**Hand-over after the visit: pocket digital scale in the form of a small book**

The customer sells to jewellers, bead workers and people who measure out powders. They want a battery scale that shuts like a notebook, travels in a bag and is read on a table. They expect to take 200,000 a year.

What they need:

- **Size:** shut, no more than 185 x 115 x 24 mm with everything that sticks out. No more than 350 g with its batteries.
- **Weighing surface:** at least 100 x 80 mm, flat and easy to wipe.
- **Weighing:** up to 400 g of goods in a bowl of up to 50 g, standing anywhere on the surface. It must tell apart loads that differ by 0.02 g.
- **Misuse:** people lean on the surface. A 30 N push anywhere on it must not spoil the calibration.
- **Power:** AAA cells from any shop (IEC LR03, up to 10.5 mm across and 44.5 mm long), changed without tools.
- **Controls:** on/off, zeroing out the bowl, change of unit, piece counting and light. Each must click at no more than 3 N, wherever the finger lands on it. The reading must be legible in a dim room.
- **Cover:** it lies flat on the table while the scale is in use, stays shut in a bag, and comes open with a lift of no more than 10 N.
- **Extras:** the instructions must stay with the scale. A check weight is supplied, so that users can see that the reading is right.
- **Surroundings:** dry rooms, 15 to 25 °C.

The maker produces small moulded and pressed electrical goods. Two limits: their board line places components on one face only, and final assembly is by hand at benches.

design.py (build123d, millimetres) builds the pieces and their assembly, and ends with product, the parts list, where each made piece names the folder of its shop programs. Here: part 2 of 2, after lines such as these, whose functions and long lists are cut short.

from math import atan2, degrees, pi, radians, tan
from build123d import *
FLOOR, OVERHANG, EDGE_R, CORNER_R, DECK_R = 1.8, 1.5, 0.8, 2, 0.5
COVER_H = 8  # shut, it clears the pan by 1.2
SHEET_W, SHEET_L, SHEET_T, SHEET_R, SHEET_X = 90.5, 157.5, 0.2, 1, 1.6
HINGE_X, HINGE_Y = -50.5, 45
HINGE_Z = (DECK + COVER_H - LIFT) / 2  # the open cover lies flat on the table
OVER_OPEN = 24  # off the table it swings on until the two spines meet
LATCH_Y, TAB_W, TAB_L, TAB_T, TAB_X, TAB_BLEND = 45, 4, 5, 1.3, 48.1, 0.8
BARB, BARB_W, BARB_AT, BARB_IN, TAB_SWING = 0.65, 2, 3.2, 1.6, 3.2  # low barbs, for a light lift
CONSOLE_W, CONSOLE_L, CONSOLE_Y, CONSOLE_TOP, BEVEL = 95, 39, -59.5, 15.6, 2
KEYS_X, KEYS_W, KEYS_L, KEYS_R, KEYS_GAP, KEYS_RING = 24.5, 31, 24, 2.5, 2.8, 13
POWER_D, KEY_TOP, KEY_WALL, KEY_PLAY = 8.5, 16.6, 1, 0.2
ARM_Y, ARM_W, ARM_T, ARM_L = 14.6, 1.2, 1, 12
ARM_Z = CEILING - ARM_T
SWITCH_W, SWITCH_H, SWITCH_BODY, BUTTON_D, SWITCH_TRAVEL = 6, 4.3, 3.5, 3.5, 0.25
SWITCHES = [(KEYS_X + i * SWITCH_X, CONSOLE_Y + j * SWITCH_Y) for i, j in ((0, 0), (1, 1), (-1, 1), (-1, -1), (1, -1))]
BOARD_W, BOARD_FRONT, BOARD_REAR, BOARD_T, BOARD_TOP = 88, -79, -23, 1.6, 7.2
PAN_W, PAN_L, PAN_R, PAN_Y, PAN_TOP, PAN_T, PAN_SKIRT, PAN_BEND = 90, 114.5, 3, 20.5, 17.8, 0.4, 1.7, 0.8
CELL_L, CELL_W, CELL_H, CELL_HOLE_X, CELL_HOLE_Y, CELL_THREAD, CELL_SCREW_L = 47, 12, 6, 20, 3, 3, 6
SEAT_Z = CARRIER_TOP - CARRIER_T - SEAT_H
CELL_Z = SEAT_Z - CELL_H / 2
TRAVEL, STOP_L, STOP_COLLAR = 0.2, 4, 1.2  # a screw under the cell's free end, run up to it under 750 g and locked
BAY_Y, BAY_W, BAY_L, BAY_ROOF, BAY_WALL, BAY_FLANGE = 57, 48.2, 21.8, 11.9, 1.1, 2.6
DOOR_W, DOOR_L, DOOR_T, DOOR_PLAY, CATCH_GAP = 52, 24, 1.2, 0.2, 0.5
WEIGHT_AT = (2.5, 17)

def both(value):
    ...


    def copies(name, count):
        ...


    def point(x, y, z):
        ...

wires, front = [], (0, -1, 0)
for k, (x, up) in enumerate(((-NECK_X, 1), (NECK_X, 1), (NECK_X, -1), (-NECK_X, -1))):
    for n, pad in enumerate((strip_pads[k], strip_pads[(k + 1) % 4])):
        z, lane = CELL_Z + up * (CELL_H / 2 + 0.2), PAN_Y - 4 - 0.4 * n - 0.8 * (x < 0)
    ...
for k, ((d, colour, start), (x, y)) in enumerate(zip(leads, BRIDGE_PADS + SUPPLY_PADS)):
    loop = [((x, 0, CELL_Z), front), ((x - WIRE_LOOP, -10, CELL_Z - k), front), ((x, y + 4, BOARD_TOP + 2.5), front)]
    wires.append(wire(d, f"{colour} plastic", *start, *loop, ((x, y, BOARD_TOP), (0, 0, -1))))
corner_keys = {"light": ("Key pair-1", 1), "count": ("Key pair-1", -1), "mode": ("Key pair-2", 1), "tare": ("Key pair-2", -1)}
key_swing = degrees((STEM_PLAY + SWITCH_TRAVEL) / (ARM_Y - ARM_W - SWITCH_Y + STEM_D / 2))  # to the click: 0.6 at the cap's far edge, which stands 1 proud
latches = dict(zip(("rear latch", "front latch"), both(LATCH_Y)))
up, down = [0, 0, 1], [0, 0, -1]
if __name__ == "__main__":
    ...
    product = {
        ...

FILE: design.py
        "bodies": {
            "case": ["Base-1"],
            "cover": ["Cover-1", "Instruction sheet-1"],
            "pan": ["Carrier-1", "Pan-1", "Load cell-1", *copies("Carrier screw", 2), *copies("Strain gauge", 4), *copies("Gauge coating", 2), "Terminal strip-1"],
            "weight": ["Test weight-1"],
            "power key": ["Power key-1", "Switch button-1"],  # the key only rests on the button, with 0.2 of play under the console
            **{f"{name} button": [f"Switch button-{k}"] for k, name in enumerate(corner_keys, 2)},
        },
        "joins": [
            ["Instruction sheet-1", "Cover-1", "glue"], ["Fascia-1", "Housing-1", "glue"], ["Pan-1", "Carrier-1", "glue"],  # adhesive film, drawn with no thickness
            ["Display pad-1", "Circuit board-1", "glue"], ["Overload screw-1", "Stiffening plate-1", "glue"],  # adhesive backing; thread-locking lacquer
            ["Battery door-1", "Base-1", "snap"],
            *[[name, "Load cell-1", "glue"] for name in (*copies("Strain gauge", 4), *copies("Gauge coating", 2), "Terminal strip-1")],
            *[[name, "Base-1", "glue"] for name in copies("Foot", 4)],
            *[[name, "Base-1", "press"] for name in (*copies("Hinge pin", 2), "Plus terminal-1", "Minus terminal-1", "Battery link-1")],  # knurl and teeth cut into the plastic
            ["Battery spring-1", "Battery link-1", "crimp"], ["Battery spring-2", "Minus terminal-1", "crimp"],  # the collar is flared over the end coil but drawn straight
            *[[name, "Circuit board-1", "solder"] for name in (*copies("Key switch", 5), "Backlight-1")],
        ],
        "joints": [
            {"name": "cover", "type": "hinge", "on": "case", "moves": "cover", "at": point(HINGE_X, 0, HINGE_Z), "axis": [0, 1, 0], "range": [-OVER_OPEN, 180], "holds_by": "hand", "lifted": True},
            # The pan has no guide: it sinks as the load cell bends, 0.13 at 500 g, and tilts a little under a load off centre
            {"name": "pan", "type": "slide", "on": "case", "moves": "pan", "at": point(-CELL_HOLE_X, PAN_Y, SEAT_Z), "axis": down, "range": [0, TRAVEL], "holds_by": "load"},
            {"name": "weight", "type": "slide", "on": "pan", "moves": "weight", "at": point(*WEIGHT_AT, PAN_TOP), "axis": up, "range": [0, 95], "loose": True},
            {"name": "power key", "type": "slide", "on": "case", "moves": "power key", "at": point(*SWITCHES[0], KEY_TOP), "axis": down, "range": [0, SWITCH_TRAVEL]},
            *[{"name": f"{name} button", "type": "slide", "on": "case", "moves": f"{name} button", "at": point(*place, BOARD_TOP + SWITCH_H), "axis": down, "range": [0, SWITCH_TRAVEL]}
              for name, place in zip(corner_keys, SWITCHES[1:])],
        ],
        # The corner keys bend and twist their arms; a latch gives mostly by the cover's whole rim and floor, at 10 N/mm. Each is taken to turn about one line
        "limbs": [
            *[{"name": f"{name} key", "of": pair, "box": [[min(0, side * KEYS_W), 0, SWITCH_H - 1], [max(0, side * KEYS_W), ARM_Y - ARM_W, KEY_TOP]],
               "at": point(KEYS_X + row * side * ARM_L, CONSOLE_Y + row * (ARM_Y - ARM_W), ARM_Z + ARM_T / 2), "axis": [row, 0, 0], "range": [0, key_swing]}
              for name, (pair, side) in corner_keys.items() for row in [1 if pair == "Key pair-1" else -1]],
            *[{"name": name, "of": "Cover-1", "box": [[TAB_X - BARB - 0.3, y - 2 * TAB_W, FLOOR + SHEET_T], [TAB_X + 2, y + 2 * TAB_W, COVER_H + TAB_L + 1]],
               "at": [2 * HINGE_X - TAB_X - TAB_T / 2, -y, FLOOR + SHEET_T], "axis": [0, -1, 0], "range": [0, TAB_SWING]} for name, y in latches.items()],
        ],
        "followers": [
            *[{"joint": f"{name} button", "between": [f"Switch button-{k}", f"{name} key"], "toward": -1} for k, (name, (pair, _)) in enumerate(corner_keys.items(), 2)],
            *[{"joint": name, "between": [name, "Housing-1"], "toward": -1} for name in latches],
        ],
        "stops": [{"joint": "cover", "at": -OVER_OPEN, "between": ["Cover-1", "Base-1"]}, {"joint": "cover", "at": 180, "between": ["Cover-1", "Housing-1"]},
                  {"joint": "pan", "at": TRAVEL, "between": ["Load cell-1", "Overload screw-1"]}],
        # The load cell bends: its +x end is screwed to the case and its -x end to the carrier, and only the pan's weight preloads it. It is listed with the pan
        "springs": [{"copy": "Load cell-1", "from": ["case", point(CELL_HOLE_X, PAN_Y, CELL_Z - CELL_H / 2)], "to": ["pan", point(-CELL_HOLE_X, PAN_Y, SEAT_Z)]}],
        "cables": wires,
        "carries": [{"on": ["Pan-1"], "newtons": 5}],
        "order": [
            {"put": ["Base-1"]},
            {"group": "link", "steps": [{"put": ["Battery link-1"]}, {"put": ["Battery spring-1"], "from": [1, 0, 0], "travel": 5}]},
            {"group": "minus", "steps": [{"put": ["Minus terminal-1"]}, {"put": ["Battery spring-2"], "from": [-1, 0, 0], "travel": 5}]},
            *[{"put": [name], "from": down, "travel": 20} for name in ("@link", "@minus", "Plus terminal-1")],
            {"group": "sensor", "steps": [
                {"put": ["Load cell-1"]},
                {"put": ["Strain gauge-1", "Strain gauge-2"], "from": up, "travel": 5},
                {"put": ["Strain gauge-3", "Strain gauge-4"], "from": down, "travel": 5},
                {"put": ["Terminal strip-1"], "from": [0, -1, 0], "travel": 5},
                {"put": copies("Gauge coating", 2), "in_place": "poured"},  # after the gauges are wired
                {"put": ["Stiffening plate-1"], "from": down, "travel": 10},
                {"put": [*copies("Cell screw", 2), "Overload screw-1"], "from": down, "travel": 10}]},  # the stop is set last, through the floor, when the scale is calibrated
            {"put": ["@sensor"], "from": up, "travel": 20},
            {"put": copies("Plate screw", 4), "from": up, "travel": 15},
            {"group": "board", "steps": [
                {"put": ["Circuit board-1"]},
                *[{"put": [f"Key switch-{k}", f"Switch button-{k}"], "from": up, "travel": 10} for k in range(1, 6)],
                *[{"put": [name], "from": up, "travel": 10} for name in ("Display pad-1", "Backlight-1")]]},  # the backlight's pins are soldered once the board is screwed down
            {"group": "top", "steps": [
                {"put": ["Housing-1"]},
                {"put": [*copies("Key pair", 2), "Power key-1"], "from": down, "travel": 20},
                {"put": ["Display glass-1"], "from": down, "travel": 20},
                {"put": ["Elastomer connector-1"], "from": down, "travel": 20},
                {"put": ["@board"], "from": down, "travel": 20},
                {"put": copies("Board screw", 5), "from": down, "travel": 15}]},
            {"put": ["@top"], "from": up, "travel": 20},  # after the six wires are soldered to the board
            {"put": copies("Case screw", 6), "from": down, "travel": 15},
            {"put": ["Carrier-1"], "from": up, "travel": 15},
            {"put": copies("Carrier screw", 2), "from": up, "travel": 15},
            {"put": ["Pan-1", "Fascia-1"], "from": up, "travel": 10},
            {"put": copies("Foot", 4), "from": down, "travel": 5},
            {"group": "lid", "steps": [{"put": ["Cover-1"]}, {"put": ["Instruction sheet-1"], "from": up, "travel": 15}]},

            {"put": ["@lid"], "from": [-1, 0, 0], "travel": 15},
            *[{"put": [name], "from": [0, side, 0], "travel": 50} for name, side in zip(copies("Hinge pin", 2), both(1))],
            {"put": copies("Battery", 2), "from": down, "travel": 15},
            {"put": ["Battery door-1"], "turn": {"at": point(0, BAY_Y - DOOR_L / 2, FLOOR), "axis": [1, 0, 0], "angle": -25}, "path": [[0, 1.8, -0.85], [0, 0, -15]]},
            {"put": ["Test weight-1"], "from": up, "travel": 10},
        ],
        "show": [
            {"move": {"weight": 95}, "seconds": 0.6},
            {"move": {"cover": 180}, "seconds": 1.2},
            {"move": {"cover": 0}, "seconds": 1.2},
            {"move": {"power key": SWITCH_TRAVEL}, "seconds": 0.3},
            {"move": {"power key": 0}, "light": True, "seconds": 0.3},
            {"move": {"weight": 0}, "light": True, "seconds": 1},
            {"move": {"pan": 0.005}, "light": True, "seconds": 0.5},
            {"move": {"tare key": key_swing}, "light": True, "seconds": 0.4},
            {"move": {"tare key": 0}, "light": True, "seconds": 0.5},
        ],
        "spec": {"volts": 3, "grams": 370, "loads": [{"on": "Pan-1", "newtons": 5, "way": down}]},  # the mass is an upper limit
    }
